**Kick-off: RF generator cabinet for the epitaxial reactor**

Our silicon reactor heats its susceptor with an induction coil. We need the RF generator that feeds this coil: a free-standing cabinet for the service area behind the reactor wall. We'll build 30 a year.

**Output**
- 100 kW continuous into the reactor's line and coil, together 10 to 20 µH. The frequency must stay between 340 and 480 kHz.
- Duty is 8,000 hours a year, with two planned stops.

**Connections, all fixed**
- Mains: 3 x 400 V, 50 Hz, 250 A feeder, fault level 25 kA. Two cables of 4 x 70 mm² come from above.
- Water: deionised, at most 10 µS/cm, up to 70 L/min at 3 to 5 bar and 20 °C. It may return at 35 °C. Ports are G1 1/4 male, at the back.
- RF line: copper coaxial, outer tube 120 x 2 mm, inner tube 28 x 1.5 mm. It leaves backward with its centre 2,615 mm above the floor.
- Controls: our 19-inch set, 6 U high. The generator runs from its own panel or from the reactor's 0 to 10 V signal.

**Room**
- At most 3.6 m long, 1.65 m deep without the water hoses, and 3.0 m high.
- The aisle is 1.2 m wide in front and 0.9 m behind.
- At most 2,300 kg dry.
- The air is dusty: IP54.

**Safety and service**
- Opening any door or cover that gives routine access to the high voltage must cut it off through two independent channels.
- Stored charge must fall below 60 V within 5 s, even if only passive parts work.
- Emissions: EN 55011, group 2, class A.
- No part that is changed in routine service may weigh more than 25 kg.

**Cost**
- Aim for EUR 120,000 factory cost. At this volume there is no budget for dedicated forming or casting tools.

The designer's answer:

**1. What 100 kW costs in amperes and litres**

I plan on 150 kW from the mains for 100 kW of RF, so 50 kW becomes heat. At 60 L/min (1 kg/s) the water warms by 50,000 / 4,186 = 12 K and returns at 32 °C. Air with a 15 K rise would need 50,000 / (1.2 x 1,005 x 15) = 2.8 m³/s through vents. Vents admit dust and let RF out, so all heat leaves by water. Inside the closed skin, a finned 5 kW cooler in each bay cools the air.

**2. An oscillator that follows the coil**

A transistor bridge on rectified mains would draw at least 100,000 / 540 = 185 A DC. It would also need a control loop to track the changing load, and a flash-over at the coil would strike its switches directly. A water-cooled triode oscillator follows the resonance by itself and tolerates flash-overs. The price is about 67 % efficiency and a tube that wears out. It runs on 12 kV and 11 A, or 132 kW.

**3. Mains and RF under one roof, but apart**

One undivided bay would expose the thyristors' gate leads to the 400 kHz field. Two separate cabinets would need a 12 kV cable across the room. I choose two frames, 1,770 and 1,150 mm long and 1,250 mm deep, bolted together through a 2 mm aluminium partition. The high voltage crosses it in one porcelain bushing.

**4. A tank for 10 to 20 µH**

- Four 7.6 nF pot capacitors and about 1 nF of strays give 31.4 nF.
- The coil has 6.5 turns of 22 x 1.5 mm copper tube, 300 mm in mean diameter and 364 mm high: 7.5 µH.
- The load lies across the coil. With 10, 15 and 20 µH the frequency is 434, 402 and 385 kHz.

Feedback and step-up coils slide on one former inside. A nylon screw fixes each in holes 15 mm apart, so grid drive and loading are set without new coils. Their litz wire limits heating in the tank's field.

**5. Controlling 12 kV from the 400 V side**

Thyristors after the transformer would face a 12.6 kV peak. With 1,600 V devices that means eight in series per arm, 48 in all, before any margin. On the primary side three pair modules do the job, on one copper cold plate.

The transformer is dry, with 70 turns in delta to 900 in star: 400 x 900 / 70 x √3 = 8.9 kV. The stepped limb has 16,900 mm², so the flux density is 400 / (4.44 x 50 x 70 x 0.0169) = 1.52 T over the gross section. Grain-oriented steel allows that. Ordinary sheet at 1.2 T would add about 120 kg to a 460 kg core.

**6. Water on a live anode**

The anode stands at 12 kV and its water returns to earth. Two 19 mm bore hoses wind up inside the tube stand, the shorter about 4.5 m long. At 10 µS/cm its water column has 1,000 x 4.5 / 0.000284 = 16 MΩ and leaks 0.76 mA. This dissolves some 7 g of copper a year. Screwed-in copper targets take the loss: each nose weighs 31 g, so it lasts about four years and spares the triode.

**7. Emptying 144 joules**

The 2 µF filter capacitor holds ½ x 2 µF x (12 kV)² = 144 J.

- Two 220 kΩ resistors bleed it to 60 V in 0.88 x ln(12,000 / 60) = 4.7 s.
- A spring-closed earthing switch acts 0.2 s after the safety relay drops. A 6.8 Ω resistor limits its current to 1.8 kA, against a making capacity of 5 kA.

**8. A skin that guards, shields and comes off**

A hinged rear door for the oscillator would be 1,084 mm wide, too wide for a 900 mm aisle. Nine steel trays therefore pull straight off after four quarter-turn studs each. Wire-mesh gaskets on bare lands earth them all round.

The oscillator's front and end are flat 2 mm aluminium, about eleven skin depths at 400 kHz. They are screwed through mesh at no more than 264 mm. Fifteen two-channel safety switches watch the nine trays, the control door and five screwed covers.

**9. Carrying the transformer**

With windings and clamps I estimate 740 kg, on two 80 x 60 x 5 mm bearers that span 1,130 mm. Taken as a point load 360 mm from the rear end, half the mass gives 3,630 x 770 x 360 / 1,130 = 890,000 N·mm. The section modulus is some 21,900 mm³, so the stress is about 41 MPa, against 235 MPa at yield. Posts are 60 x 60 x 3 mm and base rails 60 x 140 x 4 mm. Eight M20 feet level the frames and four brackets anchor them.

**10. Cables in and line out through the roof**

A box on the roof receives the two mains cables and holds the line filter. Three coated copper bars lead down to the breaker. A laminate comb cuts their longest span from 532 to 277 mm, for the forces of a short circuit.

The RF line rises from the tank through the other roof and turns backward. Water cools its inner tube, and split sleeves with band clamps join the outer tubes without soldering.

**11. Thirty a year without dedicated tools**

The cost aim decides this: only programs, jigs and templates.

- **Frames:** sawn S235 tube, welded, then drilled through templates so that distortion doesn't shift the holes.
- **Skin, boxes, straps and plates:** laser-cut and folded. Tray corners stay open and relieved.
- **Insulating parts:** mostly G10 laminate, sawn, routed or turned.
- **Water manifolds:** 304 tube, welded and passivated.
- **Small round parts:** turned from bar.

**Bought parts**

- Triode, pot capacitors, diode stacks, filter capacitor, resistors and insulators
- Breaker, contactors, thyristors, fuses, safety relay and switches
- Blower, coolers, valves, flow monitors and hoses
- Studs, hinges, locks, gaskets and feet

**Order of assembly**

1. Weld and coat the supply frame; fit feet and floor.
2. Winch the transformer in on its skids from the open end.
3. Fit switchgear, rectifier, filter and control rack.
4. Fit the partition and bolt on the oscillator frame.
5. Fit manifolds, blower, filament transformer, tube stand, tank and triode.
6. Fit air duct, safety switches, roofs, line and hoses.
7. Fit boxes, doors, shields and trays.
8. On site, level, anchor and connect.

**Check against the brief**

The model that follows doesn't yet have the second main contactor, the smaller bleeders, the new hose run or the sealant asked for below. All four hold up its release.

- **100 kW continuous:** to be tested; it needs 76 % anode efficiency, and more by what the tank and the grid drive take.
- **Frequency:** met by calculation, 385 to 434 kHz within 340 to 480.
- **Planned stops:** the targets last about four years; whether the triode lasts 8,000 h is to be tested.
- **250 A feeder:** met by calculation, with little in hand. At its full 160 kVA the transformer draws 231 A, and the auxiliaries up to 12 A more: 243 A.
- **25 kA fault level:** the breaker is rated for it; the bars and the line filter, both ahead of it, are to be tested.
- **Mains cables:** met, one gland for each.
- **Water:** 32 °C at 60 L/min by calculation, where 35 °C and 70 L/min are allowed; the flow at 3 bar is to be tested. Ports met.
- **RF line:** met, tubes of 120 x 2 and 28 x 1.5 mm leave backward with their centre at 2,615 mm.
- **Controls:** met; the rack takes 6 U, and a selector switches to the reactor's signal.
- **Size:** met, 3,195 of 3,600 mm long, 1,470 of 1,650 mm deep without hoses, 2,677 of 3,000 mm high.
- **Aisles:** met for the door and the trays. The control door sweeps about 0.85 m; rear trays need at most 0.3 m. The water hoses reach about 0.46 m into the rear aisle and leave 0.44 m free there. They stop one tray after 205 mm, and it must then be lifted over them. Someone could trip or be trapped there, so the hoses must leave the other way, close along the oscillator's back and below its trays, to that end of the cabinet; whether the site's pipes can meet them there is still open.
- **Mass:** met on an estimate of 2,000 kg against 2,300; to be weighed.
- **IP54:** missed as drawn. The water pipes pass the port plate with 1.3 mm all round, the sight glasses pass their plates with 0.5 mm, and roofs, left end, port plate and the joint between the frames have no seals. They need sealant.
- **Two-channel cut-off:** missed as drawn, and to be tested once changed. The switches on all ten quick-release covers have two channels, but both end in one safety relay. One of its contacts drops the only main contactor; the other blocks the thyristors by way of the earthing switch. Blocked thyristors don't disconnect, so a second main contactor must stand in series with the first, dropped by that other contact; its room on the switchgear plate has to be worked out. Roofs, left front panel and port plate are screwed but carry no switch; any of them that routine service opens must get one.
- **60 V in 5 s:** met at nominal values, 4.7 s. Resistors and capacitor together may be only 6 % high, so each set must be measured. Drift would soon use that up: the bleeders must be two of 180 kΩ, which need 0.72 x ln(12,000 / 60) = 3.8 s and take 200 W each, within their 300 W.
- **Emissions:** to be tested.
- **25 kg:** met. The triode with its targets weighs 22.5 kg, but it must be lifted about half a metre to clear the rear rail, a job for two people.
- **Cost:** not costed; that must be done against the EUR 120,000 before release. Cut sheet, sawn stock and catalogue parts serve it.

design.py (build123d, millimetres) builds the pieces and their assembly, and ends with product, the parts list, where each made piece names the folder of its shop programs. Its other words: bodies: what moves as one, the first standing still; joins: how the copies of a body hold; joints: a tree, each at 0 in the pose drawn; followers: pushed along until they touch; order: each copy with the way it comes from, and how far; show: about six seconds of the product at work; stands: false if it is held, hung or bolted down; mounted: what a wall, door or bench holds; pushed: stays until it is moved on; yearly: how many are made in a year; spec: the ratings, loads, sizes and flows of such a product; drives: what moves each axis; harnesses: wires and cables with their ends, holds and runs, cut to length. Part 1 of 11:

FILE: design.py
"""Two-bay triode RF generator, 100 kW at 400 kHz, for the induction coil of an epitaxial reactor.

x = 0 is the joint of the bays (supply on the left, oscillator on the right), y = 0 the front of the frames.
"""

import math
from collections import namedtuple
from functools import cache
from itertools import combinations, pairwise

from build123d import *


RIGHT, LEFT, BACK, FRONT, UP, DOWN = (1, 0, 0), (-1, 0, 0), (0, 1, 0), (0, -1, 0), (0, 0, 1), (0, 0, -1)
BOTH = (-1, 1)


def at(x, y, z, out=UP, along=None):
    """A place whose own z points out; on a wall its own y points up."""
    return Location(Plane((x, y, z), along or (RIGHT if out in (UP, DOWN) else Vector(UP).cross(Vector(out))), out))


def on(places, *offsets):
    """Each offset (a point or a place), taken from each of the places."""
    return [p * (o if isinstance(o, Location) else Pos(*o)) for p in places for o in offsets]


def behind(places, depth):
    """The places on the far side of a wall, facing the other way."""
    return on(places, at(0, 0, -depth, DOWN))


def own(places, spots):
    """The spots in the coordinates of a piece that stands at the first of the places."""
    return [places[0].inverse() * spot for spot in spots]


def ahead(place, length):
    return (place * Pos(0, 0, length)).position


def spread(first, last, count):
    return [first + (last - first) * k / (count - 1) for k in range(count)]


def corners(wide, high, z=0):
    return [(i * wide / 2, j * high / 2, z) for i in BOTH for j in BOTH]


def rim(wide, high, across, upward):
    """Evenly spaced points round a rectangle."""
    return [(x, y, 0) for i, x in enumerate(spread(-wide / 2, wide / 2, across)) for j, y in enumerate(spread(-high / 2, high / 2, upward))
            if i in (0, across - 1) or j in (0, upward - 1)]


# ---------------------------------------------------------------- Sizes and places
CLEAR = {2.5: 2.9, 3: 3.4, 4: 4.5, 5: 5.5, 6: 6.6, 8: 9, 10: 11, 12: 13.5, 16: 17.5}  # ISO 273, medium
PITCH = {2.5: 0.45, 3: 0.5, 4: 0.7, 5: 0.8, 6: 1, 8: 1.25, 10: 1.5, 12: 1.75, 16: 2, 20: 2.5}
HEXAGON = {6: (10, 4, 5.2), 8: (13, 5.3, 6.8), 10: (16, 6.4, 8.4), 12: (18, 7.5, 10.8), 16: (24, 10, 14.8), 20: (30, 12.5, 18)}  # flats, head, nut
G_BRANCH, G_BRANCH_PITCH = 26.441, 1.814  # ISO 228 G3/4
G_PORT, G_PORT_PITCH = 41.91, 2.309  # ISO 228 G1 1/4

# Frames; a tube is (width, height, wall)
SUPPLY_L, OSC_L, DEPTH = 1770, 1150, 1250
FRAME_Z0, MID_Z, FRAME_Z1 = 40, 922, 1740
PARTITION_T = 2
POST = 60
POST_TUBE, BASE_TUBE, MID_TUBE, STILE_TUBE = (POST, POST, 3), (POST, 140, 4), (40, 80, 3), (40, 60, 3)
BEARER_TUBE = (80, 60, 5)
LEFT_X, RIGHT_X, MID_Y = -SUPPLY_L, PARTITION_T + OSC_L, DEPTH / 2
SUPPLY_X, OSC_X = LEFT_X / 2, RIGHT_X - OSC_L / 2
POST_L, SUPPLY_SPAN, OSC_SPAN, END_SPAN = FRAME_Z1 - FRAME_Z0, SUPPLY_L - 2 * POST, OSC_L - 2 * POST, DEPTH - 2 * POST
BASE_TOP, TOP_UNDER = FRAME_Z0 + BASE_TUBE[1], FRAME_Z1 - POST
MID_UNDER, MID_TOP = MID_Z - MID_TUBE[1] / 2, MID_Z + MID_TUBE[1] / 2
POST_Z, BASE_Z, TOP_Z = FRAME_Z0 + POST_L / 2, FRAME_Z0 + BASE_TUBE[1] / 2, FRAME_Z1 - POST / 2
LOWER_Z, UPPER_Z, SILL_Z = (BASE_TOP + MID_UNDER) / 2, (MID_TOP + TOP_UNDER) / 2, 305
IN, THIN_IN = POST / 2, MID_TUBE[0] / 2  # from the frame's outside to the middle of a tube
POST_YS = (IN, DEPTH - IN)
TRANSFORMER_X, TRANSFORMER_Y, SKID_GAUGE = -1170, 830, 600
CHOKE_X, CHOKE_Y = -330, 290
PLATE_Y, PLATE_T = 360, 3  # face of the switchgear plate
LINE_X, LINE_Y, LINE_GAUGE = 645, 335, 240
OSC_COOLER_X = 1000
SUPPLY_BEARER_XS, OSC_BEARER_XS = (TRANSFORMER_X - SKID_GAUGE / 2, TRANSFORMER_X + SKID_GAUGE / 2, CHOKE_X), (460, 700)
PLATE_RAIL_L = SUPPLY_L / 2 - POST - IN


def long_sides(x, z, inset):
    """A front rail and its fellow at the back; a member's own -y is its outside."""
    return [at(x, inset, z), at(x, DEPTH - inset, z, UP, LEFT)]


def upright(x, y, z, outside):
    return at(x, y, z, Vector(outside).cross(Vector(UP)), UP)


LEFT_POSTS = [upright(LEFT_X + IN, y, POST_Z, LEFT) for y in POST_YS]
JOINT_POSTS = [upright(-IN, y, POST_Z, RIGHT) for y in POST_YS] + [upright(PARTITION_T + IN, DEPTH - IN, POST_Z, RIGHT)]
SHIELD_POST = [upright(PARTITION_T + IN, IN, POST_Z, FRONT)]
CORNER_POST = [upright(RIGHT_X - IN, IN, POST_Z, FRONT)]
REAR_POST = [upright(RIGHT_X - IN, DEPTH - IN, POST_Z, RIGHT)]
SUPPLY_BASE_RAILS, SUPPLY_MID_RAILS, SUPPLY_TOP_RAILS = long_sides(SUPPLY_X, BASE_Z, IN), long_sides(SUPPLY_X, MID_Z, THIN_IN), long_sides(SUPPLY_X, TOP_Z, IN)
OSC_BASE_RAILS, OSC_MID_RAILS, OSC_TOP_RAILS = long_sides(OSC_X, BASE_Z, IN), long_sides(OSC_X, MID_Z, THIN_IN), long_sides(OSC_X, TOP_Z, IN)
SILL_RAIL = long_sides(OSC_X, SILL_Z, THIN_IN)[1:]
LEFT_BASE_RAIL, LEFT_MID_RAIL, LEFT_TOP_RAIL = ([at(LEFT_X + i, MID_Y, z, UP, FRONT)] for i, z in ((IN, BASE_Z), (THIN_IN, MID_Z), (IN, TOP_Z)))
RIGHT_BASE_RAIL, RIGHT_MID_RAIL, RIGHT_TOP_RAIL = ([at(RIGHT_X - i, MID_Y, z, UP, BACK)] for i, z in ((IN, BASE_Z), (THIN_IN, MID_Z), (IN, TOP_Z)))
JOINT_BASE_RAILS, JOINT_TOP_RAILS = ([at(-IN, MID_Y, z, UP, BACK), at(PARTITION_T + IN, MID_Y, z, UP, FRONT)] for z in (BASE_Z, TOP_Z))
LOWER_STILES, UPPER_STILES = ([upright(SUPPLY_X, THIN_IN, z, FRONT), upright(SUPPLY_X, DEPTH - THIN_IN, z, BACK)] for z in (LOWER_Z, UPPER_Z))
END_STILE = [upright(LEFT_X + THIN_IN, MID_Y, LOWER_Z, LEFT)]
SKID_BEARERS = [at(x, MID_Y, BASE_TOP - BEARER_TUBE[1] / 2, UP, BACK) for x in SUPPLY_BEARER_XS[:2]]
FLOOR_BEARERS = [at(x, MID_Y, BASE_TOP - IN, UP, BACK) for x in SUPPLY_BEARER_XS[2:] + OSC_BEARER_XS]
ROOF_BEARERS = [at(x, MID_Y, TOP_Z, UP, BACK) for x in (SUPPLY_X, LINE_X - LINE_GAUGE / 2, LINE_X + LINE_GAUGE / 2, OSC_COOLER_X)]
PLATE_RAIL_Y = PLATE_Y + PLATE_T + IN
PLATE_RAIL = [at(LEFT_X + POST + PLATE_RAIL_L / 2, PLATE_RAIL_Y, TOP_Z)]
PARTITION = [at(PARTITION_T, MID_Y, POST_Z, RIGHT)]
JOINT_BOLTS = [at(-POST_TUBE[2], y, z, LEFT) for y in POST_YS for z in spread(440, 1640, 3)]
JOINT_NUTS = behind(JOINT_BOLTS, 2 * POST_TUBE[2] + PARTITION_T)
SOCKET_HOLES, SOCKET_HOLE_D = on(JOINT_BOLTS + JOINT_NUTS, (0, 0, POST - POST_TUBE[2])), 28  # for the spanner

# Feet and floor brackets
FOOT_D, FOOT_IN, FOOT_M, FOOT_PAD_T, FOOT_NUT_T = 100, 85, 20, 5, 10
BUSH_D, BUSH_L, BUSH_FLANGE_D, BUSH_FLANGE_T = 30, 26, 38, 4
FEET = [at(x, y, 0) for x in (LEFT_X + FOOT_IN, -FOOT_IN, PARTITION_T + FOOT_IN, RIGHT_X - FOOT_IN) for y in POST_YS]
FOOT_BUSHES = on(FEET, at(0, 0, FRAME_Z0, DOWN))
LIFTING_BUSHES = on(FEET, (0, 0, FRAME_Z1))  # four a bay, for the riggers' M20 eye bolts and a spreader
BRACKET_W, BRACKET_T, BRACKET_H, BRACKET_REACH, BRACKET_IN = 60, 6, 90, 100, 165
PACKER_L, PACKER_T = 110, 12
PACKERS = [at(LEFT_X + BRACKET_IN, 0, 0, UP, FRONT), at(LEFT_X + BRACKET_IN, DEPTH, 0, UP, BACK), at(RIGHT_X, BRACKET_IN, 0), at(RIGHT_X, DEPTH - BRACKET_IN, 0)]
BRACKETS = on(PACKERS, (0, 0, PACKER_T))
BRACKET_BOLTS = on(BRACKETS, at(BRACKET_T, 0, 60, RIGHT))
RIVET_NUTS, RIVET_NUT_D, RIVET_NUT_L = on(BRACKET_BOLTS, (0, 0, -BRACKET_T)), 13, 18
ANCHORS = on(BRACKETS, (75, 0, BRACKET_T))

# Floors and roofs; a flat piece's own z = 0 is its outer face
FLOOR_IN, FLOOR_GAP, SUPPLY_FLOOR_T, OSC_FLOOR_T = 12, 6, 4, 10
FLOOR_W = END_SPAN - 2 * FLOOR_GAP  # it slides in between the welded posts, and its corners are notched as much again
SUPPLY_DECK, OSC_DECK = BASE_TOP + SUPPLY_FLOOR_T, BASE_TOP + OSC_FLOOR_T
SUPPLY_FLOOR, OSC_FLOOR = [at(SUPPLY_X, MID_Y, SUPPLY_DECK)], [at(OSC_X, MID_Y, OSC_DECK)]
SUPPLY_FLOOR_SCREWS = [at(x, y, SUPPLY_DECK) for x in (LEFT_X + IN, SUPPLY_BEARER_XS[1], -IN) for y in (90, DEPTH - 90)]  # the skid bolts hold it too
OSC_FLOOR_SCREWS = [at(x, y, OSC_DECK) for x in (PARTITION_T + IN, RIGHT_X - IN) for y in (90, 930)] + [at(x, 560, OSC_DECK) for x in OSC_BEARER_XS]
# A leak runs through holes in each floor into a tray under it, where a float switch drops the high voltage
DRIP_DROP, DRAIN_D, LEAK_SWITCH_H = 125, 30, 22
SUPPLY_DRIP_TRAY, OSC_DRIP_TRAY = behind(SUPPLY_FLOOR, DRIP_DROP), behind(OSC_FLOOR, DRIP_DROP)
SUPPLY_DRAINS = [at(x, y, SUPPLY_DECK) for x in spread(-1320, -130, 3) for y in (190, 1000)]
OSC_DRAINS = [at(x, y, OSC_DECK) for x in spread(150, 1050, 3) for y in (110, 1000)]
LEAK_SWITCHES = [at(-160, 1160, SUPPLY_DECK), at(880, 1060, OSC_DECK)]  # each lifts straight out
SKIN_T, ROOF_IN = 2, 6
ROOF_Z = FRAME_Z1 + SKIN_T
SUPPLY_ROOF, OSC_ROOF = [at(SUPPLY_X, MID_Y, ROOF_Z)], [at(OSC_X, MID_Y, ROOF_Z)]
SUPPLY_ROOF_SCREWS = ([at(x, y, ROOF_Z) for x in spread(LEFT_X + 120, -120, 4) for y in POST_YS]
                      + [at(x, MID_Y, ROOF_Z) for x in (LEFT_X + IN, SUPPLY_X, -IN)])
OSC_ROOF_SCREWS = ([at(x, y, ROOF_Z) for x in spread(PARTITION_T + 120, RIGHT_X - 120, 5) for y in POST_YS]
                   + [at(x, y, ROOF_Z) for x in (PARTITION_T + IN, RIGHT_X - IN) for y in spread(250, DEPTH - 250, 4)])

# Tray panels on quarter-turn studs. The lands of every mesh gasket, on cover and frame, are masked from the powder: the squeezed mesh earths the cover all round
TRAY_T, TRAY_PROUD, TRAY_GAP = 1.5, 12, 1
PANEL_W, PANEL_H, PANEL_SEAM, MID_SEAM = 840, 780, 10, 12
OSC_PANEL_W, WATER_PANEL_H = 1084, 615
STUD_SIDE_IN, STUD_END_IN = 40, 17
# A stud snaps into its cover, where a lug in a notch bounds its turn. Its nose carries the cover in a receptacle of the frame;
# there the cross pin rides up a ramp, which draws the gasket tight, and drops into a seat before a stop
STUD_HEAD_D, STUD_HEAD_T, STUD_NECK_D, STUD_D, STUD_NOSE, STUD_LUG_W, STUD_LUG_R = 20, 1.5, 12, 6, 34, 2, 8
STUD_PIN_D, STUD_PIN_L, STUD_PIN_Z = 2.5, 11, -18
RECEPTACLE_D, RECEPTACLE_L, RECEPTACLE_WALL, RECEPTACLE_BORE, RAMP_FOOT, RAMP_RISE = 14, 24, 1.1, 7.5, 2, 3.1
STIFFENER_TUBE, STIFFENER_R, STIFFENER_GAP = (20, 20, 2), 60, 9  # a hoop inside each of the two wide covers, so far clear of the frame
PANEL_XS = [SUPPLY_X + s * (PANEL_W + PANEL_SEAM) / 2 for s in BOTH]
PANEL_ZS = [MID_Z + s * (PANEL_H + MID_SEAM) / 2 for s in BOTH]
SEAM_UNDER = MID_Z - MID_SEAM / 2
DOOR_X, DOOR_Z = PANEL_XS[0], PANEL_ZS[1]
CONTROL_DOOR = [at(DOOR_X, -TRAY_PROUD, DOOR_Z, FRONT)]
SUPPLY_PANELS = ([at(x, -TRAY_PROUD, z, FRONT) for x in PANEL_XS for z in PANEL_ZS if (x, z) != (DOOR_X, DOOR_Z)]
                 + [at(x, DEPTH + TRAY_PROUD, z, BACK) for x in PANEL_XS for z in PANEL_ZS])
RECTIFIER_PANEL, PLAIN_PANELS = SUPPLY_PANELS[1:2], SUPPLY_PANELS[:1] + SUPPLY_PANELS[2:]
EDGE_SCREW_SPOTS = [(55 - PANEL_W / 2, y) for y in (-9, 63)]  # two small screws by the left edge of the front lower right panel
EDGE_SCREWS, TAPPING_HOLE = on(RECTIFIER_PANEL, *EDGE_SCREW_SPOTS), 2.7
TUBE_PANEL = [at(OSC_X, DEPTH + TRAY_PROUD, PANEL_ZS[1], BACK)]
WATER_PANEL = [at(OSC_X, DEPTH + TRAY_PROUD, SEAM_UNDER - WATER_PANEL_H / 2, BACK)]


def stud_spots(wide, high):
    return corners(wide - 2 * STUD_SIDE_IN, high - 2 * STUD_END_IN)


STUDS = (on(SUPPLY_PANELS, *stud_spots(PANEL_W, PANEL_H)) + on(TUBE_PANEL, *stud_spots(OSC_PANEL_W, PANEL_H))
         + on(WATER_PANEL, *stud_spots(OSC_PANEL_W, WATER_PANEL_H)) + on(CONTROL_DOOR, *stud_spots(PANEL_W, PANEL_H)[2:]))
# each stiffener: its place on the cover's inner face, and the width and height of its middle line
TUBE_STIFFENER, WATER_STIFFENER = (([at(OSC_X, DEPTH + TRAY_PROUD - TRAY_T, (low + high) / 2, BACK)], *[span - 2 * STIFFENER_GAP - STIFFENER_TUBE[0] for span in (OSC_SPAN, high - low)])
                                   for low, high in ((MID_TOP, TOP_UNDER), (SILL_Z + STILE_TUBE[1] / 2, MID_UNDER)))
GASKET_IN, GASKET_W = 3.5, 6

# Screwed shield panels of the oscillator, on mesh gaskets
MESH_T, MESH_W, SHIELD_SCREW_IN, LOWER_SHIELD_H = 1, 26, 15, 804
SHIELD_PROUD = SKIN_T + MESH_T
UPPER_SHIELD = [at(OSC_X, -SHIELD_PROUD, PANEL_ZS[1], FRONT)]
LOWER_SHIELD = [at(OSC_X, -SHIELD_PROUD, SEAM_UNDER - LOWER_SHIELD_H / 2, FRONT)]
SHIELD_EDGE, SHIELD_TOP = OSC_PANEL_W / 2 - SHIELD_SCREW_IN, PANEL_H / 2 - SHIELD_SCREW_IN
UPPER_SHIELD_SCREWS = on(UPPER_SHIELD, *rim(2 * SHIELD_EDGE, 2 * SHIELD_TOP, 5, 5), (35, SHIELD_TOP), (SHIELD_EDGE - 20, SHIELD_TOP), (SHIELD_EDGE, 30))
LOWER_SHIELD_SCREWS = on(LOWER_SHIELD, *rim(2 * SHIELD_EDGE, LOWER_SHIELD_H - 2 * SHIELD_SCREW_IN, 5, 5))
END_W, END_H, END_Z, END_ROW_Z, END_SCREW_PITCH = 1230, 1624, 920, 904, 200
END_X = RIGHT_X + SHIELD_PROUD
END_PANEL = [at(END_X, MID_Y, END_Z, RIGHT)]
END_SCREWS = (on(END_PANEL, *[spot for spot in rim(DEPTH - POST, 8 * END_SCREW_PITCH, 6, 9) if spot[1]])
              + [at(END_X, y, z, RIGHT) for y in spread(*POST_YS, 6) for z in (END_ROW_Z - 10, END_ROW_Z + 10)])
BLUE_W, BLUE_H, BLUE_Y, BLUE_ZS, BLUE_SCREW_IN = 120, 126, 1020, spread(292, 672, 3), 7
SIGHT_D, SIGHT_AT, FLAG_SLOT, FLAG_AT = 26, (-14, 10), (5, 20), (32, 10)
BLUE_PLATES = [at(END_X + SKIN_T, BLUE_Y, z, RIGHT) for z in BLUE_ZS]
BLUE_SCREWS = on(BLUE_PLATES, *corners(BLUE_W - 2 * BLUE_SCREW_IN, BLUE_H - 2 * BLUE_SCREW_IN))
SIGHTS = on(BLUE_PLATES, SIGHT_AT)
PORT_XS, PORT_Z = (510, 750), 220  # water in, water out
PORT_PLATE_H, PORT_PLATE_Z = 150, 223
PORT_PLATE = [at(OSC_X, DEPTH + SKIN_T, PORT_PLATE_Z, BACK)]
PORT_PLATE_SCREWS = on(PORT_PLATE, *rim(OSC_PANEL_W - 2 * SHIELD_SCREW_IN, PORT_PLATE_H - 22, 5, 2))

# Left end: three screwed panels
LEFT_FACE = LEFT_X - SKIN_T
LEFT_UPPER_H, LEFT_LOWER_H, LEFT_LOWER_W = END_Z + END_H / 2 - SEAM_UNDER - MID_SEAM, SEAM_UNDER - END_Z + END_H / 2, (END_W - PANEL_SEAM) / 2
LEFT_UPPER_PANEL = [at(LEFT_FACE, MID_Y, SEAM_UNDER + MID_SEAM + LEFT_UPPER_H / 2, LEFT)]
LEFT_FRONT_PANEL, LEFT_REAR_PANEL = ([at(LEFT_FACE, MID_Y + s * (LEFT_LOWER_W + PANEL_SEAM) / 2, SEAM_UNDER - LEFT_LOWER_H / 2, LEFT)] for s in BOTH)
LEFT_UPPER_SCREWS = on(LEFT_UPPER_PANEL, *rim(END_W - 26, LEFT_UPPER_H - 26, 3, 3))
LEFT_FRONT_SCREWS, LEFT_REAR_SCREWS = (on(p, *rim(LEFT_LOWER_W - 26, LEFT_LOWER_H - 26, 2, 3)) for p in (LEFT_FRONT_PANEL, LEFT_REAR_PANEL))
PANEL_SCREWS = UPPER_SHIELD_SCREWS + LOWER_SHIELD_SCREWS + END_SCREWS + PORT_PLATE_SCREWS + LEFT_UPPER_SCREWS + LEFT_FRONT_SCREWS + LEFT_REAR_SCREWS
ROOF_SCREWS = SUPPLY_ROOF_SCREWS + OSC_ROOF_SCREWS

# A safety switch on the middle rail behind each cover. The cover carries its tongue, and pulling that out forces both contacts open
SWITCH_W, SWITCH_L, SWITCH_H, SWITCH_NOSE, SWITCH_GAUGE = 31, 67, 25, 12, 20
TONGUE_W, TONGUE_T, TONGUE_L, TONGUE_PLAY, TONGUE_FOOT, TONGUE_HOLES = 12, 2, 26, 1, (32, 31), (16, 23)
RIVET_D, RIVET_HOLE, RIVET_HEAD_D, RIVET_BULB_D, RIVET_SINK = 3.2, 3.3, 5.6, 4.6, 90


def interlock_seat(cover, along):
    """The place on the rail's middle line, over or under it as the cover lies; its own y points at the cover."""
    out, (z, up) = ahead(cover, 1) - cover.position, (MID_TOP, UP) if cover.position.Z > MID_UNDER else (MID_UNDER, DOWN)
    x, y = (along, THIN_IN if out.Y < 0 else DEPTH - THIN_IN) if abs(out.Y) > 0.5 else (LEFT_X + THIN_IN if out.X < 0 else RIGHT_X - THIN_IN, along)
    return at(x, y, z, up, out.cross(Vector(up)))


# each cover: its place, where its switch stands along the rail, and how far outside the frame the tongue's foot lies
GUARDED = [*[(cover, cover.position.X + (100 if cover.position.Z > MID_Z else -100), TRAY_PROUD - TRAY_T - STIFFENER_TUBE[1] * (cover.position.X > 0))
             for cover in SUPPLY_PANELS + TUBE_PANEL + WATER_PANEL + CONTROL_DOOR],
           (*UPPER_SHIELD, 1030, MESH_T), (*LOWER_SHIELD, 1030, MESH_T), (*END_PANEL, 740, MESH_T), (*LEFT_UPPER_PANEL, 545, 0), (*LEFT_REAR_PANEL, 1090, 0)]
INTERLOCK_SEATS = [interlock_seat(cover, along) for cover, along, _ in GUARDED]
INTERLOCKS = [seat * Pos(0, outside) for seat, (_, _, outside) in zip(INTERLOCK_SEATS, GUARDED)]
INTERLOCK_SCREWS = on(INTERLOCKS, *[(s * SWITCH_GAUGE / 2, 0, SWITCH_H) for s in BOTH])
TONGUE_RIVETS = on(INTERLOCKS[10:13], *[at(s * TONGUE_HOLES[0] / 2, THIN_IN + SKIN_T, TONGUE_HOLES[1], BACK) for s in BOTH])  # flush, in the aluminium covers; on steel it is welded

# Mains box on the roof and interface box on the left end: (width, height, depth without the door), placed by the middle of the back
TOP_BOX_SIZE = (760, 760, 280)
LOW_BOX_SIZE = (400, 400, 135)
BOX_LIP, BOX_DOOR_IN, BOX_DOOR_PROUD = 30, 12, 20
TOP_BOX_X, TOP_BOX_BACK = -1384, 495
TOP_BOX = [at(TOP_BOX_X, TOP_BOX_BACK, ROOF_Z + TOP_BOX_SIZE[1] / 2, FRONT)]
LOW_BOX = [at(LEFT_FACE, 240, 280, LEFT)]
TOP_BOX_FLOOR, TOP_BOX_ROOF = (on(TOP_BOX, at(0, s * TOP_BOX_SIZE[1] / 2, TOP_BOX_SIZE[2] / 2, (0, s, 0), RIGHT)) for s in BOTH)
LOW_BOX_FLOOR, LOW_BOX_ROOF = (on(LOW_BOX, at(0, s * LOW_BOX_SIZE[1] / 2, LOW_BOX_SIZE[2] / 2, (0, s, 0), RIGHT)) for s in BOTH)
TOP_DOOR, LOW_DOOR = on(TOP_BOX, (0, 0, TOP_BOX_SIZE[2] + BOX_DOOR_PROUD)), on(LOW_BOX, (0, 0, LOW_BOX_SIZE[2] + BOX_DOOR_PROUD))
TOP_DOOR_W, LOW_DOOR_W = TOP_BOX_SIZE[0] - 2 * BOX_DOOR_IN, LOW_BOX_SIZE[0] - 2 * BOX_DOOR_IN  # both doors are square
TOP_BOX_BOLTS = behind(on(TOP_BOX_FLOOR, *corners(580, 200)), TRAY_T)
TOP_BOX_NUTS = behind(TOP_BOX_BOLTS, TRAY_T + SKIN_T)
FEED_HOLE, FEED_SIZE = [at(DOOR_X, 305, ROOF_Z)], (240, 80)
LOW_BOX_SCREWS = on(LOW_BOX, *[(x, y, TRAY_T) for x in (-130, 130) for y in (-50, 140)])
LOW_BOX_NUTS = behind(LOW_BOX_SCREWS, TRAY_T + SKIN_T)
LOW_BOX_HOLE, LOW_BOX_HOLE_D = on(LOW_BOX, (0, 120, 0)), 50
MAINS_GLAND_M, SIGNAL_GLAND_M = 63, 20
MAINS_GLANDS = on(TOP_BOX_ROOF, (14, 0, 0), (134, 0, 0))
SIGNAL_GLANDS = on(LOW_BOX_FLOOR, (-40, 0, 0), (40, 0, 0))
FILTER_SIZE, FILTER_HOLES, FILTER_FOOT_T, FILTER_PAD = (190, 300, 115), (220, 240), 3, 180
LINE_FILTER = on(TOP_BOX, (DOOR_X - TOP_BOX_X, 0, TRAY_T))
COVER_PILLARS = on(LINE_FILTER, *corners(*FILTER_HOLES, FILTER_FOOT_T))
FILTER_BOLTS = behind(COVER_PILLARS, FILTER_FOOT_T + TRAY_T)
PILLAR_AF, PILLAR_L, PILLAR_THREAD_L = 13, 175, 16
TOUCH_COVER_SIZE, TOUCH_COVER_SIDE = (370, 680, 2), 158  # a hood over what stays live with the main switch off: its openings lie 125 and more from the pads
TOUCH_COVER = on(LINE_FILTER, (0, 0, FILTER_FOOT_T + PILLAR_L + TOUCH_COVER_SIZE[2]))
TOUCH_COVER_SCREWS = on(TOUCH_COVER, *corners(*FILTER_HOLES))

# Window, hinges, locks and main switch
WINDOW_W, WINDOW_H, WINDOW_PROUD, WINDOW_Z = 590, 335, 55, 1518
WINDOW_OPENING, PANE_SIZE, PANE_T = (510, 272), (522, 296), 3
DOOR_OPENING, RACK_SEAL_W, RACK_SEAL_T = (456, 268), 14, 24  # the shut door squeezes the seal to 15.5 on the rack's ears and to 18 on its rails
WINDOW_GAP, WINDOW_GASKET_W, WINDOW_GASKET_T, WINDOW_GASKET_OUT = 3, 8, 4.5, 1.5  # the window's rim shuts on a foam strip on the door
WINDOW = [at(DOOR_X, -TRAY_PROUD - WINDOW_PROUD, WINDOW_Z, FRONT)]
PANE = on(WINDOW, (0, 0, -TRAY_T))
RACK_SEAL = [at(DOOR_X, TRAY_T - TRAY_PROUD, WINDOW_Z, FRONT)]
HINGE_D, HINGE_HALF, HINGE_RIB, HINGE_PIN_D, HINGE_PIN_L = 10, 40, 6.5, 5, 15
# each door: its place, width, height over its seat, hinge side, and distance between its hinges
DOORS = {"control door": (CONTROL_DOOR, PANEL_W, TRAY_PROUD, -1, 560), "window": (WINDOW, WINDOW_W, WINDOW_PROUD, -1, 220),
         "top box door": (TOP_DOOR, TOP_DOOR_W, BOX_DOOR_PROUD, 1, 480), "low box door": (LOW_DOOR, LOW_DOOR_W, BOX_DOOR_PROUD, -1, 240)}
HINGE_PINS, HINGE_SOCKETS = ([place[0] * at(side * (wide / 2 + HINGE_RIB), s * gauge / 2, HINGE_RIB - proud, BACK, DOWN if fixed else (-side, 0, 0))
                              for place, wide, proud, side, gauge in DOORS.values() for s in BOTH] for fixed in (True, False))
LOCK_M, LOCK_FLAT, LOCK_HEAD_D, LOCK_HEAD_H, LOCK_PLUG_D, LOCK_SQUARE = 19, 16, 26, 5, 12, 7
CAM_L, CAM_W, CAM_T, CAM_GRIP = 30, 16, 3, BOX_DOOR_PROUD + TRAY_T
CAM_SLOT, BOX_LOCK_IN = 8, 38
DOOR_LOCK = on(CONTROL_DOOR, (PANEL_W / 2 - STUD_SIDE_IN, -12, 0))
TOP_LOCKS = on(TOP_DOOR, *[at(BOX_LOCK_IN - TOP_DOOR_W / 2, s * 290, 0, UP, LEFT) for s in BOTH])
LOW_LOCK = on(LOW_DOOR, (LOW_DOOR_W / 2 - BOX_LOCK_IN, 0, 0))
WINDOW_LATCH = on(WINDOW, (WINDOW_W / 2 - 19, 0, 0))
KEY_LOCKS = DOOR_LOCK + TOP_LOCKS + LOW_LOCK
KEEPER_SIZE, KEEPER_GAUGE, KEEPER_SLOT_D, KEEPER_THREAD_L = (16, 60, 42), 36, 10.5, 14
KEEPER = on(WINDOW, (WINDOW_W / 2 + 2 + KEEPER_SIZE[0] / 2, 0, -WINDOW_PROUD))
KEEPER_SCREWS = behind(on(KEEPER, *[(0, s * KEEPER_GAUGE / 2, 0) for s in BOTH]), TRAY_T)
MAIN_Z, MAIN_KNOB_D, MAIN_SHAFT, MAIN_SHAFT_TIP = 1296, 56, 8, 24  # the shaft's tip lies so far behind the door's face
MAIN_SWITCH = [at(DOOR_X, -TRAY_PROUD, MAIN_Z, FRONT)]

# Control rack to IEC 60297, 6 U by 84 HP; its own origin is the lower left corner of the fronts
HP, RACK_HP, FRONT_6U, FRONT_3U, FRONT_T, FRONT_GAP, FRONT_SCREW_IN = 5.08, 84, 261.8, 128.4, 2.5, 0.4, 3
RACK_Y, RACK_INSIDE, RACK_OVER_EARS, RACK_H, RACK_SIDE_T, RACK_FOOT = 5, 427.6, 482.6, 266, 2, 40
RACK_RAIL_H, RACK_MID_RAIL_H, RACK_RAIL_D, RACK_RAIL_SCREWS, RACK_DEPTH = 10, 21, 25, (12.5, 21), 178
RACK_LAND, RACK_EAR_D = 15, 40  # front rails and ears stand out so much higher and lower, as a closed land for the door's seal
RACK_W = RACK_HP * HP
RACK = [at(DOOR_X - RACK_W / 2, RACK_Y, WINDOW_Z - FRONT_6U / 2, FRONT)]
RACK_MIDDLE = on(RACK, (RACK_W / 2, FRONT_6U / 2, 0))
RACK_SIDES = on(RACK_MIDDLE, at(-RACK_INSIDE / 2, 0, 0, UP, LEFT), at(RACK_INSIDE / 2, 0, 0))
RACK_RAILS = on(RACK, *[(RACK_W / 2, v, -FRONT_T) for v in (FRONT_SCREW_IN, FRONT_6U - FRONT_SCREW_IN)])
RACK_MID_RAIL = on(RACK_MIDDLE, (RACK_INSIDE / 4, 0, -FRONT_T))
REAR_RAILS, REAR_MID_RAIL = on(RACK_RAILS, (0, 0, FRONT_T + RACK_RAIL_D - RACK_DEPTH)), on(RACK_MIDDLE, (0, 0, RACK_RAIL_D - RACK_DEPTH))
RAIL_END_SCREWS = [p for rails, depths in ((RACK_RAILS, RACK_RAIL_SCREWS), (REAR_RAILS + REAR_MID_RAIL, RACK_RAIL_SCREWS[1:]))
                   for p in on(rails, *[at(s * (RACK_INSIDE / 2 + RACK_SIDE_T), 0, -d, (s, 0, 0)) for s in BOTH for d in depths])]
RAIL_END_SCREWS += on(RACK_MID_RAIL, *[at(RACK_INSIDE / 4 + RACK_SIDE_T, 0, -d, RIGHT) for d in RACK_RAIL_SCREWS])
RACK_SCREWS = on(RACK_SIDES, *[(RACK_FOOT - 12, s * 100, RACK_Y - PLATE_Y + RACK_SIDE_T) for s in BOTH])


def slot(hp, upper=False):
    """The lower left corner of a front that begins so many HP from the left."""
    return on(RACK, (hp * HP, FRONT_6U - FRONT_3U if upper else 0, 0))


OPERATOR_FRONT, DIVIDER_FRONT, LEGEND_FRONT = slot(0), slot(58), slot(60)
REGULATOR_FRONT, TRIM_FRONT, NARROW_FRONT = slot(42), slot(50), slot(54)
# these three have a grip on each half, and the first two a card behind each half
REGULATOR_HALF, TRIM_HALF, NARROW_HALF = (on(front, (0, FRONT_6U - FRONT_3U, 0)) for front in (REGULATOR_FRONT, TRIM_FRONT, NARROW_FRONT))
WIDE_FRONTS = [p for hp in (60, 66, 72, 78) for p in slot(hp, True)]
# each front: its places, width in HP, height, and where its screws stand, in HP
FRONTS = {"Operator front": (OPERATOR_FRONT, 42, FRONT_6U, (1, 41)), "Divider front": (DIVIDER_FRONT, 2, FRONT_6U, (1,)),
          "Legend front": (LEGEND_FRONT, 24, FRONT_3U, (1.5, 22.5)), "Regulator front": (REGULATOR_FRONT, 8, FRONT_6U, (1.5,)),
          "Trim front": (TRIM_FRONT, 4, FRONT_6U, (1.5,)), "Narrow front": (NARROW_FRONT, 4, FRONT_6U, (1.5,)), "Wide front": (WIDE_FRONTS, 6, FRONT_3U, (1.5,))}


def front_holes(name):
    _, _, high, screws = FRONTS[name]
    return [(u * HP, v, 0) for u in screws for v in (FRONT_SCREW_IN, high - FRONT_SCREW_IN)]


FRONT_SCREWS = [p for name in FRONTS for p in on(FRONTS[name][0], *front_holes(name))]
GRIP_V, GRIP_H, GRIP_REACH = 14, 12, 18
GRIPS_8, GRIPS_6 = on(REGULATOR_HALF + REGULATOR_FRONT, (4 * HP, GRIP_V, 0)), on(WIDE_FRONTS, (3 * HP, GRIP_V, 0))
GRIPS_4 = on(TRIM_HALF + TRIM_FRONT + NARROW_HALF + NARROW_FRONT, (2 * HP, GRIP_V, 0))
BUTTON_HOLE, BUTTON_M, BEZEL_D, BEZEL_H, BUTTON_D, BUTTON_TRAVEL = 22.3, 22, 29.5, 6, 21, 4  # IEC 60947-5-1
COLUMNS, ROWS = spread(31, 187, 4), spread(38, 144, 3)
STOP_BUTTONS, START_BUTTONS = (on(RACK, *[(u, v, 0) for u in COLUMNS[:2]]) for v in ROWS[:2])
RESET_BUTTON, SELECTOR, SET_POINT = on(RACK, (COLUMNS[2], ROWS[1], 0)), on(RACK, (COLUMNS[2], ROWS[0], 0)), on(RACK, (COLUMNS[3], ROWS[1], 0))
BUTTONS = START_BUTTONS + STOP_BUTTONS + RESET_BUTTON
LAMPS = on(RACK, *[(u, ROWS[2], 0) for u in COLUMNS[:3]])
SELECTOR_GRIP = on(SELECTOR, Rot(0, 0, -45))
POT_M, POT_SHAFT, DIAL_D = 10, 6, 30
METER_SIZE, METER_CUTOUT, METER_FACE, METER_BEZEL_H, METER_DEPTH = (98, 50), (92, 45), (89, 41), 5, 50  # IEC 61554 cut-out
METER_PIVOT, METER_SWING, POINTER_L = -17, 40, 31
METERS = on(RACK, (55, 208, 0), (159, 208, 0))
POINTERS = on(METERS, (0, METER_PIVOT, 0))
LIGHT_BAR, FAULT_FIELD, FAULT_CELLS, TRIMMER_M = (19, 9), (20, 108), (2, 12), 6
LIT_BAR_U, FAULT_DISPLAY_U, FAULT_RISE = 23, 24, 9  # the fault field's middle lies so far over that of its base
LIT_BARS = on(REGULATOR_HALF, *[(LIT_BAR_U, v, 0) for v in spread(60, 100, 3)])
STATUS_BARS = on(TRIM_FRONT, *[(2 * HP, v, 0) for v in spread(36, 94, 3)])
FAULT_DISPLAY = on(REGULATOR_FRONT, (FAULT_DISPLAY_U, 71, 0))
TRIMMERS = on(TRIM_HALF, *[(2 * HP, v, 0) for v in spread(45, 93, 5)])

# Four cards 100 x 160 to IEC 60297 with DIN 41612 plugs, and their backplane; a card's own x runs to the rear
BOARD_T, CARD_L, CARD_H, CARD_OFF, CARD_GAP, CARD_HOLE = 1.6, 160, 100, 3.27, 2.5, (3.57, 5.55)
CARD_V, CARD_FACE, CARD_IN = (FRONT_3U - CARD_H) / 2, CARD_OFF + BOARD_T, FRONT_T + CARD_GAP
CARD_FRONTS = REGULATOR_HALF + REGULATOR_FRONT + TRIM_HALF + TRIM_FRONT
CARDS = on(CARD_FRONTS, at(CARD_OFF, CARD_V, -CARD_IN, RIGHT, DOWN))
CARD_SCREWS = on(CARDS, at(*CARD_HOLE, 0, DOWN))
CARD_HOLDERS, HOLDER_LUG_T, INDICATOR_DEPTH = GRIPS_8 + GRIPS_4[:2], 2, 10
GRIP_SCREWS = behind(CARD_HOLDERS, FRONT_T + HOLDER_LUG_T) + behind(GRIPS_4[2:] + GRIPS_6, FRONT_T)
SOCKET_SIZE, PLUG_AXIS, PLUG_PEG_HOLE = (85, 8.5, 11.5), 2.84, 2.85
CARD_PLUGS = on(CARDS, at(CARD_L, CARD_H / 2, BOARD_T + PLUG_AXIS, RIGHT, BACK))
CARD_SOCKETS = behind(CARD_PLUGS, CARD_L + CARD_IN - RACK_DEPTH)
GUIDE_PEG_D, KNURL, GUIDE_PEGS, GUIDE_IN, GUIDE_V = 3, 0.1, 148, 20, FRONT_SCREW_IN + RACK_RAIL_H / 2
CARD_GUIDES = on(CARD_FRONTS, *[at(CARD_OFF + BOARD_T / 2, v, -GUIDE_IN - GUIDE_PEGS / 2, out, UP) for v, out in ((GUIDE_V, BACK), (FRONT_3U - GUIDE_V, FRONT))])
GUIDE_HOLES = on(CARD_GUIDES, *[(s * GUIDE_PEGS / 2, 0, 0) for s in BOTH])
BACKPLANE_SIZE = (40 * HP, 264)
BACKPLANE = on(RACK, at(53 * HP, FRONT_6U / 2, -RACK_DEPTH, DOWN, LEFT))  # its own z points to the rear
BACKPLANE_SCREWS = on(BACKPLANE, *[(x, y * (FRONT_6U / 2 - FRONT_SCREW_IN), BOARD_T) for x in (-66, 28, 92) for y in (-1, 0, 1)])
# the backplane's pluggable terminals, no two with as many poles: place, and nets from pin 1 on
BACKPLANE_PLUGS = {"J5": (at(84, -55, 0, DOWN, BACK), "+24V FIL_ON FIL_OFF GEN_ON GEN_OFF RESET REMOTE LAMP_READY LAMP_FIL LAMP_GEN"),
                   "J6": (at(84, 65, 0, DOWN, BACK), "POT_TOP SET_LOCAL POT_FOOT METER_V GND METER_A GND"),
                   "J7": (at(-45, -105, BOARD_T), "+24V GND K_AIR K_START K_FIL K_MAIN STOP_OUT STOP_BACK"),
                   "J8": (at(-45, -70, BOARD_T), "FLOW1 FLOW2 FLOW3 AIR HEAT GUARDS"),
                   "J9": (at(-45, -35, BOARD_T), "+24V GND DEMAND INHIBIT PHASES"),
                   "J10": (at(-14, 20, BOARD_T), "CT1 CT2 CT3 CT_STAR"),
                   "J11": (at(-80, 20, BOARD_T), "VOLTS GND AMPS"),
                   "J12": (at(-70, 75, BOARD_T), "STOP_OUT STOP_BACK +24V REMOTE_ON SET_REMOTE GND ACTUAL_V ACTUAL_A COMMON READY RUNNING GND"),
                   "J13": (at(-50, 20, BOARD_T), "GRID_LOW GRID_HIGH")}

# Switchgear on its plate behind the control door
PLATE_W, PLATE_TOP, PLATE_FOOT, PLATE_RIM = 760, FRAME_Z1 - 12, 45, 28
MOUNTING_PLATE = [at(DOOR_X, PLATE_Y, 0, FRONT)]  # its own y is the height over the floor
PLATE_SCREW_XS = spread(-330, 330, 3)
PLATE_TOP_SCREWS = on(MOUNTING_PLATE, *[(x, TOP_Z, 0) for x in PLATE_SCREW_XS])
PLATE_FOOT_SCREWS = [at(DOOR_X + x, PLATE_Y + 28, SUPPLY_DECK + PLATE_T) for x in PLATE_SCREW_XS]
POLES = (-45, 0, 45)
BREAKER_SIZE, BREAKER_HOLES, BREAKER_PAD, BREAKER_PAD_H, BREAKER_DRIVE_H = (140, 255, 110), (45, 180), 113.5, 37, 45
CONTACTOR_SIZE, CONTACTOR_HOLES, CONTACTOR_PAD, CONTACTOR_Z = (145, 160, 170), (170, 130), 95, 960
AUX_SIZE, AUX_Y, TAP_LUG_T = (12, 44), 10, 1  # the auxiliary contacts on the contactor's right side; the lugs that feed fuses F1
PAD_H, DEVICE_FOOT_T, BAR_W, BAR_T = 50, 8, 25, 5
FUSE_CENTRES, FUSE_TAG_T = 120, 3
THYRISTOR_SIZE, THYRISTOR_BODY, THYRISTOR_PAD, THYRISTOR_GAUGE, THYRISTOR_FOOT_T = (34, 94, 30), 68, 23, 80, 6
COLD_PLATE_SIZE, COLD_PLATE_HOLES, WATERWAY_D, G_SMALL_L = (200, 110, 20), (176, 80), 10, 10
G_SMALL, G_SMALL_PITCH = 13.157, 1.337  # ISO 228 G1/4
THYRISTOR_Z = CONTACTOR_Z - CONTACTOR_PAD - FUSE_CENTRES - THYRISTOR_PAD
BREAKER, CONTACTOR, COLD_PLATE = (on(MOUNTING_PLATE, (0, z, 0)) for z in (MAIN_Z, CONTACTOR_Z, THYRISTOR_Z))
BREAKER_SCREWS = on(BREAKER, *corners(*BREAKER_HOLES, BREAKER_SIZE[2] - 18))
SHROUD_T, SHROUD_FROM = 2, 96
SHROUD_SPOTS = [(s * POLES[2] / 2, BREAKER_PAD) for s in BOTH]
SHROUD_SCREWS = on(BREAKER, *[(x, y, BREAKER_SIZE[2] + SHROUD_T) for x, y in SHROUD_SPOTS])
CONTACTOR_SCREWS = on(CONTACTOR, *corners(*CONTACTOR_HOLES, DEVICE_FOOT_T))
COLD_PLATE_SCREWS = on(COLD_PLATE, *corners(*COLD_PLATE_HOLES, COLD_PLATE_SIZE[2]))
THYRISTORS = on(COLD_PLATE, *[(x, 0, COLD_PLATE_SIZE[2]) for x in POLES])
THYRISTOR_SCREWS = on(THYRISTORS, *[(0, s * THYRISTOR_GAUGE / 2, THYRISTOR_FOOT_T) for s in BOTH])
LINK_L = MAIN_Z - BREAKER_PAD - CONTACTOR_Z - CONTACTOR_PAD
LINK_BARS = on(CONTACTOR, *[(x, CONTACTOR_PAD, PAD_H) for x in POLES])
LINK_BOLTS = on(LINK_BARS, (0, 0, BAR_T + TAP_LUG_T), (0, LINK_L, BREAKER_PAD_H - PAD_H + BAR_T))
FUSES = on(CONTACTOR, *[(x, -CONTACTOR_PAD - FUSE_CENTRES / 2, PAD_H) for x in POLES])
FUSE_SCREWS = on(FUSES, *[(0, s * FUSE_CENTRES / 2, FUSE_TAG_T) for s in BOTH])
THYRISTOR_LINKS, THYRISTOR_TAB = on(THYRISTORS, (0, 0, THYRISTOR_SIZE[2] + BAR_T)), 76
THYRISTOR_LINK_SCREWS = on(THYRISTOR_LINKS, (0, 0, 0), (0, -THYRISTOR_PAD, 0))
POLE_SCREWS, MODULE_SCREWS = FUSE_SCREWS[1::2], FUSE_SCREWS[::2] + THYRISTOR_LINK_SCREWS  # the modules' terminals are M6
GATE_TABS = [(x, -THYRISTOR_BODY / 2 - 7, 18) for x in (-14, -9, 9, 14)]

THERMOSTAT = on(COLD_PLATE, at(80, COLD_PLATE_SIZE[1] / 2, COLD_PLATE_SIZE[2] / 2, BACK, RIGHT))
CABLE_WINDOW, CABLE_WINDOW_SIZE = on(MOUNTING_PLATE, (0, 565, 0)), (150, 60)  # one for all three phases, so that the steel stays cool
FIRING_BOARD_SIZE, STANDOFF_H = (200, 150), 10
FIRING_BOARD = on(MOUNTING_PLATE, (220, 605, STANDOFF_H))
STANDOFFS = on(FIRING_BOARD, *corners(FIRING_BOARD_SIZE[0] - 10, FIRING_BOARD_SIZE[1] - 10, -STANDOFF_H))
FIRING_SCREWS = on(STANDOFFS, (0, 0, STANDOFF_H + BOARD_T))
FIRING_PLUGS = {**{f"J{n}": (at(-90, y, BOARD_T, UP, FRONT), f"GA{n} KA{n} - KB{n} GB{n}") for n, y in enumerate(POLES, 1)},
                "J4": (at(85, 45, BOARD_T, UP, BACK), BACKPLANE_PLUGS["J9"][1])}
START_RESISTOR, HOUSED_SIZE, HOUSED_GAUGE = on(MOUNTING_PLATE, (310, 1500, 0)), (60, 135, 30), 150
START_RESISTOR_SCREWS = on(START_RESISTOR, *[(0, s * HOUSED_GAUGE / 2, TRAY_T) for s in BOTH])

# Three coated bars bring the mains down from the filter, each through a current transformer
EARTH_POLE, CABLE_LUG_T, LONG_PALM, JOGGLE_Z = 80, 4, 3.5, 1790
FILTER_OUT, FILTER_IN = (on(LINE_FILTER, *[(x, s * FILTER_PAD, FILTER_SIZE[2] / 2) for x in (*POLES, EARTH_POLE)]) for s in BOTH)
MAINS_BARS = on(BREAKER, *[(x, BREAKER_PAD, BREAKER_PAD_H) for x in POLES])
JOGGLE = FILTER_OUT[0].position.Y - MAINS_BARS[0].position.Y
MAINS_BOLTS = on(MAINS_BARS + FILTER_OUT[:3], (0, 0, BAR_T)) + on(FILTER_OUT[3:], (0, 0, CABLE_LUG_T)) + on(FILTER_IN, (0, 0, 2 * CABLE_LUG_T))
CURRENT_TRANSFORMERS, CT_SIZE = on(MAINS_BARS, (0, 70, BAR_T / 2)), (44, 30, 64)
BAR_SUPPORT, BAR_SUPPORT_SIZE = on(MOUNTING_PLATE, (0, 1665, 0)), (140, 20, 62)  # it halves the bars' span: 135 MPa in a short circuit of 25 kA
BAR_SUPPORT_SCREWS = on(BAR_SUPPORT, *[(s * POLES[2] / 2, 0, BAR_SUPPORT_SIZE[2]) for s in BOTH])
BOND_Z = 1000  # where the bays are bonded
# earth studs: left post, control door, top box and its door, supply bay's joint post, front stile, two on the oscillator's rear rail, its joint post, its sill
EARTH_STUDS = ([at(LEFT_X + POST, IN, 1420, RIGHT)] + behind(on(CONTROL_DOOR, (-340, -170, 0)), TRAY_T)
               + on(TOP_BOX, at(TOP_BOX_SIZE[0] / 2 - TRAY_T, -120, 210, LEFT)) + behind(on(TOP_DOOR, (270, 130, 0)), TRAY_T)
               + [at(-POST, DEPTH - IN, BOND_Z, LEFT), at(SUPPLY_X + STILE_TUBE[1] / 2, THIN_IN, 1400, RIGHT)] + [at(x, DEPTH - THIN_IN, MID_TOP) for x in (580, 480)]
               + [at(PARTITION_T + POST, DEPTH - IN, BOND_Z, RIGHT), at(130, DEPTH - STILE_TUBE[0], SILL_Z, FRONT)])
PLATE_EARTHS = on(MOUNTING_PLATE, (EARTH_POLE, 1570, 0), (-280, 1280, 0))  # bolts in tapped holes: nothing is welded to galvanised sheet
EARTH_BOLTS = behind(PLATE_EARTHS, PLATE_T)
EARTH_NUTS = on(EARTH_STUDS, (0, 0, 1 + CABLE_LUG_T)) + on(PLATE_EARTHS, (0, 0, CABLE_LUG_T))

# Slotted ducts, with rails between them; the field terminals stand on the left, and in the low box
DUCT_W, DUCT_H, DUCT_WALL, DUCT_SLOT, DUCT_PITCH, DUCT_GAP, LID_T = 40, 60, 1.5, 12, 22, 2, 1.2
ROW_X, ROW_L, DUCT_ZS = 220, 220, spread(1340, 500, 5)
RISER_X, TERMINAL_DUCT_X, TERMINAL_DUCT_L = ROW_X + (ROW_L + DUCT_W) / 2 + DUCT_GAP, -132, 560
# each duct: length, screws, places
DUCTS = {"Row duct": (ROW_L, 2, on(MOUNTING_PLATE, *[(ROW_X, z, 0) for z in DUCT_ZS[:-1]])),
         "Cross duct": (RISER_X - TERMINAL_DUCT_X - DUCT_W - 2 * DUCT_GAP, 2, on(MOUNTING_PLATE, ((RISER_X + TERMINAL_DUCT_X) / 2, DUCT_ZS[-1], 0))),
         "Riser duct": (DUCT_ZS[0] - DUCT_ZS[-1] + DUCT_W, 2, on(MOUNTING_PLATE, at(RISER_X, DUCT_ZS[2], 0, UP, BACK))),
         "Terminal duct": (TERMINAL_DUCT_L, 2, on(MOUNTING_PLATE, at(TERMINAL_DUCT_X, DUCT_ZS[-1] + (TERMINAL_DUCT_L - DUCT_W) / 2, 0, UP, BACK)))}
DUCT_SCREWS = [p for length, screws, places in DUCTS.values() for p in on(places, *[(x, 0, DUCT_WALL) for x in spread(30 - length / 2, length / 2 - 30, screws)])]
DUCT_MOUTHS = [p for length, _, places in DUCTS.values() for p in on(places, *[(s * (length / 2 + DUCT_GAP), 0, 0) for s in BOTH])]
DIN_W, DIN_H, DIN_CROWN, DIN_T, DIN_L, DIN_LIP = 35, 7.5, 27, 1, 220, 5.5  # IEC 60715
TERMINAL_W, EARTH_POLES = 5.2, (3, 7)  # in a motor block these two, counted from 0, are earth terminals, whose feet clamp the rail
DIN_RAILS = on(MOUNTING_PLATE, *[(ROW_X, (a + b) / 2, 0) for a, b in pairwise(DUCT_ZS[:-1])], at(-220, MID_Z - 3 * TERMINAL_W, 0, UP, BACK)) + on(LOW_BOX, (0, -20, TRAY_T))
DIN_SCREWS = on(DIN_RAILS, *[(s * (DIN_L / 2 - 6), 0, DIN_T) for s in BOTH])
POWER_H, CONTROL_H = 20, 44  # over a device's underside; the 400 V and the 24 V wires keep these heights in the ducts
RELAY_TIERS = (CONTROL_H - 8, CONTROL_H + 8)
# rail devices: width, height, depth, height of the nose, depth of the shoulders, and the poles at each height
RAIL_DEVICES = {"Fuse holder": (53.4, 80, 60, 45, 44, {POWER_H: 3}), "Two-pole breaker": (35.6, 85, 68, 45, 44, {POWER_H: 2}),
                "Blower breaker": (45, 90, 70, 45, 44, {POWER_H: 3}), "Fan breaker": (45, 90, 70, 45, 50, {POWER_H: 3, CONTROL_H: 2}),
                "Filament relay": (17.5, 85, 68, 45, 55, {POWER_H: 1, CONTROL_H: 1}),
                "Small contactor": (45, 58, 73, 34.8, 51.1, {POWER_H: 3, CONTROL_H: 2}), "Control supply": (40, 125, 113, 100, 100, {POWER_H: 3, CONTROL_H: 2}),
                "Safety relay": (22.5, 100, 115, 80, 95, dict.fromkeys(RELAY_TIERS, 3)), "End stop": (8, 45, 30, 30, 20, {}),
                **{name: (count * TERMINAL_W, 48, 42, 12, 36, {POWER_H: count}) for name, count in (("Rail terminals", 8), ("Loop terminals", 14), ("Motor terminals", 8))}}
RAIL_ROWS = (["Fuse holder", "Blower breaker"] + 2 * ["Two-pole breaker"], 4 * ["Small contactor"] + ["Filament relay"],
             ["Control supply", "Safety relay", "Rail terminals"] + 2 * ["Fan breaker"], ["Loop terminals", "Rail terminals"] + 2 * ["Motor terminals"], ["Rail terminals"])


def on_rails(name):
    """The places of one kind of device; each row stands packed between two end stops, in the middle of its rail."""
    places = []
    for rail, row in zip(DIN_RAILS, RAIL_ROWS):
        row = ["End stop", *row, "End stop"]
        widths = [RAIL_DEVICES[device][0] for device in row]
        places += [rail * Pos(sum(widths[:k]) + widths[k] / 2 - sum(widths) / 2, 0, DIN_H - DIN_LIP) for k, device in enumerate(row) if device == name]
    return places


# Anode transformer, 160 kVA, 400 V delta to 8.9 kV star, 1.55 T
MAINS_VOLTS, MAINS_HZ, RF_HZ, PRIMARY_TURNS, SECONDARY_TURNS = 400, 50, 400000, 70, 900
